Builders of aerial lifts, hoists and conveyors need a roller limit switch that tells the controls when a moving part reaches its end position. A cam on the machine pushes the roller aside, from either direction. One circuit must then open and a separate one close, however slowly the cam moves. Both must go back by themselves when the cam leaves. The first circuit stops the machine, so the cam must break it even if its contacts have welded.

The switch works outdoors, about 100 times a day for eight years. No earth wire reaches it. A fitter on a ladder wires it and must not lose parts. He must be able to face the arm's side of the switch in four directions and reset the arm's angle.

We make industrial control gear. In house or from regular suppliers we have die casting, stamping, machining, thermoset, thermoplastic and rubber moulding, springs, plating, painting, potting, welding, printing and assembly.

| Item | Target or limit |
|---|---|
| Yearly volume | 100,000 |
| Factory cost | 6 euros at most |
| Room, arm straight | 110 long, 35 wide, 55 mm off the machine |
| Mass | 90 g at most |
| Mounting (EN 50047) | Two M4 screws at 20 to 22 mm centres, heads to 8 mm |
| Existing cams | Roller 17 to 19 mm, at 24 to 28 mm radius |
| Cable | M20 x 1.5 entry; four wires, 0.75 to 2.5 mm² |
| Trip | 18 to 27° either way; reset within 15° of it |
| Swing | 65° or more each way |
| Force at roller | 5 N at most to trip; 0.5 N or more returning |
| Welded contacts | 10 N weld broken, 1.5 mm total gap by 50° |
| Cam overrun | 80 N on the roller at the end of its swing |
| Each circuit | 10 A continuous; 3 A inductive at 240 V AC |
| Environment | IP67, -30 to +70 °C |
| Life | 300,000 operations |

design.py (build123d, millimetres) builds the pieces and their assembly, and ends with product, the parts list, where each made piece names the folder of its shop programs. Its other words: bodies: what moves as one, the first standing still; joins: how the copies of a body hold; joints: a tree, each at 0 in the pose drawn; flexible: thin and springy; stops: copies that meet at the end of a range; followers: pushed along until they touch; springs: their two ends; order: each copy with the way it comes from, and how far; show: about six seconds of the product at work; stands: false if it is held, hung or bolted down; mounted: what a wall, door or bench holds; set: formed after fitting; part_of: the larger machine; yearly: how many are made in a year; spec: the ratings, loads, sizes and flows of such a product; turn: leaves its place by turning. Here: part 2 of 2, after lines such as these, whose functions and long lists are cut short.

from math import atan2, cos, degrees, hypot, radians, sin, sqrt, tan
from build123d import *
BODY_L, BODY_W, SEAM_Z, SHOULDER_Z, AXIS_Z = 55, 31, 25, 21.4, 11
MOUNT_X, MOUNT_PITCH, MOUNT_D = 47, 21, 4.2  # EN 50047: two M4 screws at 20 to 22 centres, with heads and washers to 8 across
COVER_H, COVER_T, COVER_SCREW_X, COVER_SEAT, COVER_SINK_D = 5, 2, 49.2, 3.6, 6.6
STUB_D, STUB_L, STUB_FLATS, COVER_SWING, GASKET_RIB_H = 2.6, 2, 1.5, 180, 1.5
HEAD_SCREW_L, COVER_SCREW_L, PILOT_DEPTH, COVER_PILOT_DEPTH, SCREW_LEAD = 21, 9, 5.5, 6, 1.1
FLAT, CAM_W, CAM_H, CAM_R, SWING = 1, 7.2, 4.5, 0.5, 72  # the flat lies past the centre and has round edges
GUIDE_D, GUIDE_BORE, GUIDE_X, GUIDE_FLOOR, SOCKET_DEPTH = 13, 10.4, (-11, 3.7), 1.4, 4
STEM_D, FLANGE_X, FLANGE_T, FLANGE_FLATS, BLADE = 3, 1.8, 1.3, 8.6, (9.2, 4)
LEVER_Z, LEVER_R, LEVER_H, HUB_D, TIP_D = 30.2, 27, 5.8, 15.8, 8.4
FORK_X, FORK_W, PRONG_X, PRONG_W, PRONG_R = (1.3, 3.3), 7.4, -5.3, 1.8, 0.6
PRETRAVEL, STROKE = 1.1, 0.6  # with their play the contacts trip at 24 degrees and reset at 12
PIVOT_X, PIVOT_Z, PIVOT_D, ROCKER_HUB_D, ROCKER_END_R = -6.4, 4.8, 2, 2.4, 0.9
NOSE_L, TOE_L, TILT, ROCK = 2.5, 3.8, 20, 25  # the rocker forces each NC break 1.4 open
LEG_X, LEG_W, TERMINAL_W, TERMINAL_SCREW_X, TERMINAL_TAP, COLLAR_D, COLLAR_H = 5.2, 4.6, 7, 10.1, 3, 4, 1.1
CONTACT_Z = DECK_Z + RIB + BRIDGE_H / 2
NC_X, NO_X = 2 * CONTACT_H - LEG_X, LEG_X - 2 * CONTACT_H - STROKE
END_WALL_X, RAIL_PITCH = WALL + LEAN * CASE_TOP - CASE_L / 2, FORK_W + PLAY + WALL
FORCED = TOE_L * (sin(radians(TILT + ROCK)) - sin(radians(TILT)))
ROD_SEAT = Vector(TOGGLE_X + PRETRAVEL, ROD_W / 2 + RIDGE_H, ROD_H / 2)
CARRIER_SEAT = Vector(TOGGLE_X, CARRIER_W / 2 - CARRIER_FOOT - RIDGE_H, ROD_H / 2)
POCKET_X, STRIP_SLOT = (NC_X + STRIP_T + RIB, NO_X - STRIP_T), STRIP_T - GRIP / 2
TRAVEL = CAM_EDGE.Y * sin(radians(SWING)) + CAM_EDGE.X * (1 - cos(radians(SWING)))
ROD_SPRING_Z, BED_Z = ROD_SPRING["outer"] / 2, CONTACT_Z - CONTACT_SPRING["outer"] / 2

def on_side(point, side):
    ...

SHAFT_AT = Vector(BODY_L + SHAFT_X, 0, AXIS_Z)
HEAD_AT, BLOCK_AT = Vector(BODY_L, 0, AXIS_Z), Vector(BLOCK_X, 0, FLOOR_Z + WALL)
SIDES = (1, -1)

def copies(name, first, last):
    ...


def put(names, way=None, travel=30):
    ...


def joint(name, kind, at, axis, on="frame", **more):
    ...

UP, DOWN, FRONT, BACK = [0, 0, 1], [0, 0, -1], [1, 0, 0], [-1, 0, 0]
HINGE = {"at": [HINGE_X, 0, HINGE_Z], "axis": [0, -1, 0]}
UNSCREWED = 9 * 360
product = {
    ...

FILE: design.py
    "joints": [
        joint("lever", "hinge", SHAFT_AT, UP, range=[-SWING, SWING]),
        joint("roller", "hinge", SHAFT_AT + (LEVER_R, 0, LEVER_Z), UP, on="lever"),
        joint("plunger", "slide", HEAD_AT, BACK, range=[0, TRAVEL]),
        joint("rod", "slide", BLOCK_AT, BACK, range=[0, TRAVEL]),
        joint("rocker", "hinge", BLOCK_AT + (PIVOT_X, 0, PIVOT_Z), [0, 1, 0], range=[0, ROCK]),
        joint("carrier", "slide", BLOCK_AT, FRONT, range=[0, FORCED]),
        joint("NO bridge", "slide", BLOCK_AT + (NO_X, 0, CONTACT_Z), BACK, on="carrier", range=[0, FORCED - STROKE]),
        joint("cover screw", "screw", [COVER_SCREW_X, 0, SEAM_Z], UP, pitch=SCREW_LEAD, range=[0, UNSCREWED], comes_out=True),
        joint("cover", "hinge", **HINGE, range=[0, COVER_SWING], after={"cover screw": UNSCREWED}, holds_by="hand"),
    ],
    "followers": [
        {"joint": "plunger", "between": ["Plunger-1", "Shaft-1"], "toward": -1},
        {"joint": "rod", "between": ["Push rod-1", "Plunger-1"], "toward": -1},
        # The springs return the rocker through the NC bridge, which lies against its toes.
        {"joint": "rocker", "between": ["Rocker-1", "Push rod-1"], "toward": -1},
        # This is the forced path. The snap springs throw the carrier its first STROKE ahead of it, as the rod passes PRETRAVEL
        {"joint": "carrier", "between": ["Bridge-1", "Rocker-1"], "toward": -1},
        {"joint": "NO bridge", "between": ["Contact-7", "Contact-3"], "toward": -1},
    ],
    "stops": [
        *[{"joint": "lever", "at": s * SWING, "between": ["Stop pin-1", "Head-1"]} for s in SIDES],
        {"joint": "carrier", "at": 0, "between": ["Contact-5", "Contact-1"]},
        {"joint": "NO bridge", "at": 0, "between": ["Bridge-2", "Carrier-1"]},
        {"joint": "cover", "at": 0, "between": ["Cover-1", "Body-1"]},
        {"joint": "cover", "at": COVER_SWING, "between": ["Cover-1", "Body-1"]},
    ],
    "springs": [
        {"copy": "Return spring-1", "from": ["frame", HEAD_AT + (GUIDE_X[0] + GUIDE_FLOOR, 0)], "to": ["plunger", HEAD_AT + (FLANGE_X, 0)]},
        {"copy": "Rod spring-1", "from": ["frame", BLOCK_AT + (END_WALL_X, 0, ROD_SPRING_Z)], "to": ["rod", BLOCK_AT + (FORK_X[0], 0, ROD_SPRING_Z)]},
        {"copy": "Contact spring-1", "from": ["carrier", BLOCK_AT + (POCKET_X[0], 0, CONTACT_Z)], "to": ["NO bridge", BLOCK_AT + (POCKET_X[1], 0, CONTACT_Z)]},
        *[{"copy": f"Snap spring-{k}", "from": ["rod", BLOCK_AT + on_side(ROD_SEAT, s)],
           "to": ["carrier", BLOCK_AT + on_side(CARRIER_SEAT, s)]} for k, s in enumerate(SIDES, 1)],
    ],
    "order": [
        {"group": "lid", "steps": [  # the fixed contacts are staked against one anvil, which sets their distance
            put("Block lid-1"), put(copies("Terminal", 1, 4), UP),
            *[{"put": copies("Contact", k, k + 1), "path": [[s * LEG_X, 0, 0], [0, 0, -20]]} for k, s in zip((1, 3), SIDES)]]},
        {"group": "NC bridge", "steps": [put("Bridge-1"), put(copies("Contact", 5, 6), BACK)]},
        {"group": "NO bridge", "steps": [put("Bridge-2"), put(copies("Contact", 7, 8), FRONT)]},
        {"group": "carrier", "steps": [put("Carrier-1"), put("@NC bridge", UP), put("@NO bridge", UP), put("Contact spring-1", UP)]},
        {"group": "block", "steps": [
            put("Block case-1"), *[put(name, UP) for name in ("Push rod-1", "Rod spring-1", "@carrier", "Rocker-1", "@lid")],
            put(copies("Snap spring", 1, 2), DOWN), *[put(copies(name, 1, 4), UP) for name in ("Clamp plate", "Terminal washer", "Terminal screw")]]},
        {"group": "shaft", "steps": [put("Shaft-1"), put("Stop pin-1", FRONT), put("Shaft O-ring-1", UP)]},  # journals, cam and ring are greased
        {"group": "head", "steps": [put("Head-1"), put("@shaft", UP, 40), put("Bush-1", UP),
                                    *[put(name, BACK) for name in ("Plunger-1", "Return spring-1", "Guide-1")]]},
        {"group": "arm", "steps": [put("Lever-1"), put("Roller-1", UP), put("Retainer-1", UP)]},
        {"group": "cover", "steps": [put("Cover-1"), put("Gasket-1", DOWN)]},
        put("Body-1"), put("@block", UP), put(copies("Block screw", 1, 2), UP),
        put(["Stem O-ring-1", "Head O-ring-1"], FRONT), put("@head", FRONT), put(copies("Head screw", 1, 4), FRONT),
        put("@arm", UP), put("Washer-1", UP), put("Lock washer-1", UP), put("Lever screw-1", UP),
        {**put("@cover", BACK), "turn": {**HINGE, "angle": 90}}, put("Cover screw-1", UP),
    ],
    "show": [
        {"move": {"lever": 60, "roller": -240}, "seconds": 1.8}, {"move": {"lever": 0, "roller": -480}, "seconds": 1.2},
        {"move": {"lever": -60, "roller": -240}, "seconds": 1.8}, {"move": {"lever": 0, "roller": 0}, "seconds": 1.2},
    ],
    "stands": False, "mounted": ["Body-1"], "part_of": "aerial lift",
    # Insulated all over, so it has no earth; the 10 A fuse, the cable and the gland that seals and grips it are the machine's
    "spec": {"size": [100, BODY_W, 48], "grams": 75, "volts": 240, "ip": 67,
             "work": [{"drive": "lever", "by": "finger", "out": "carrier", "travel": FORCED}],  # the machine's cam drives it
             "loads": [{"joint": "lever", "newtons": 100}],
             "mates": [["Body-1", "M20x1.5"], ["Body-1", f"holes {MOUNT_PITCH}"]]},
}
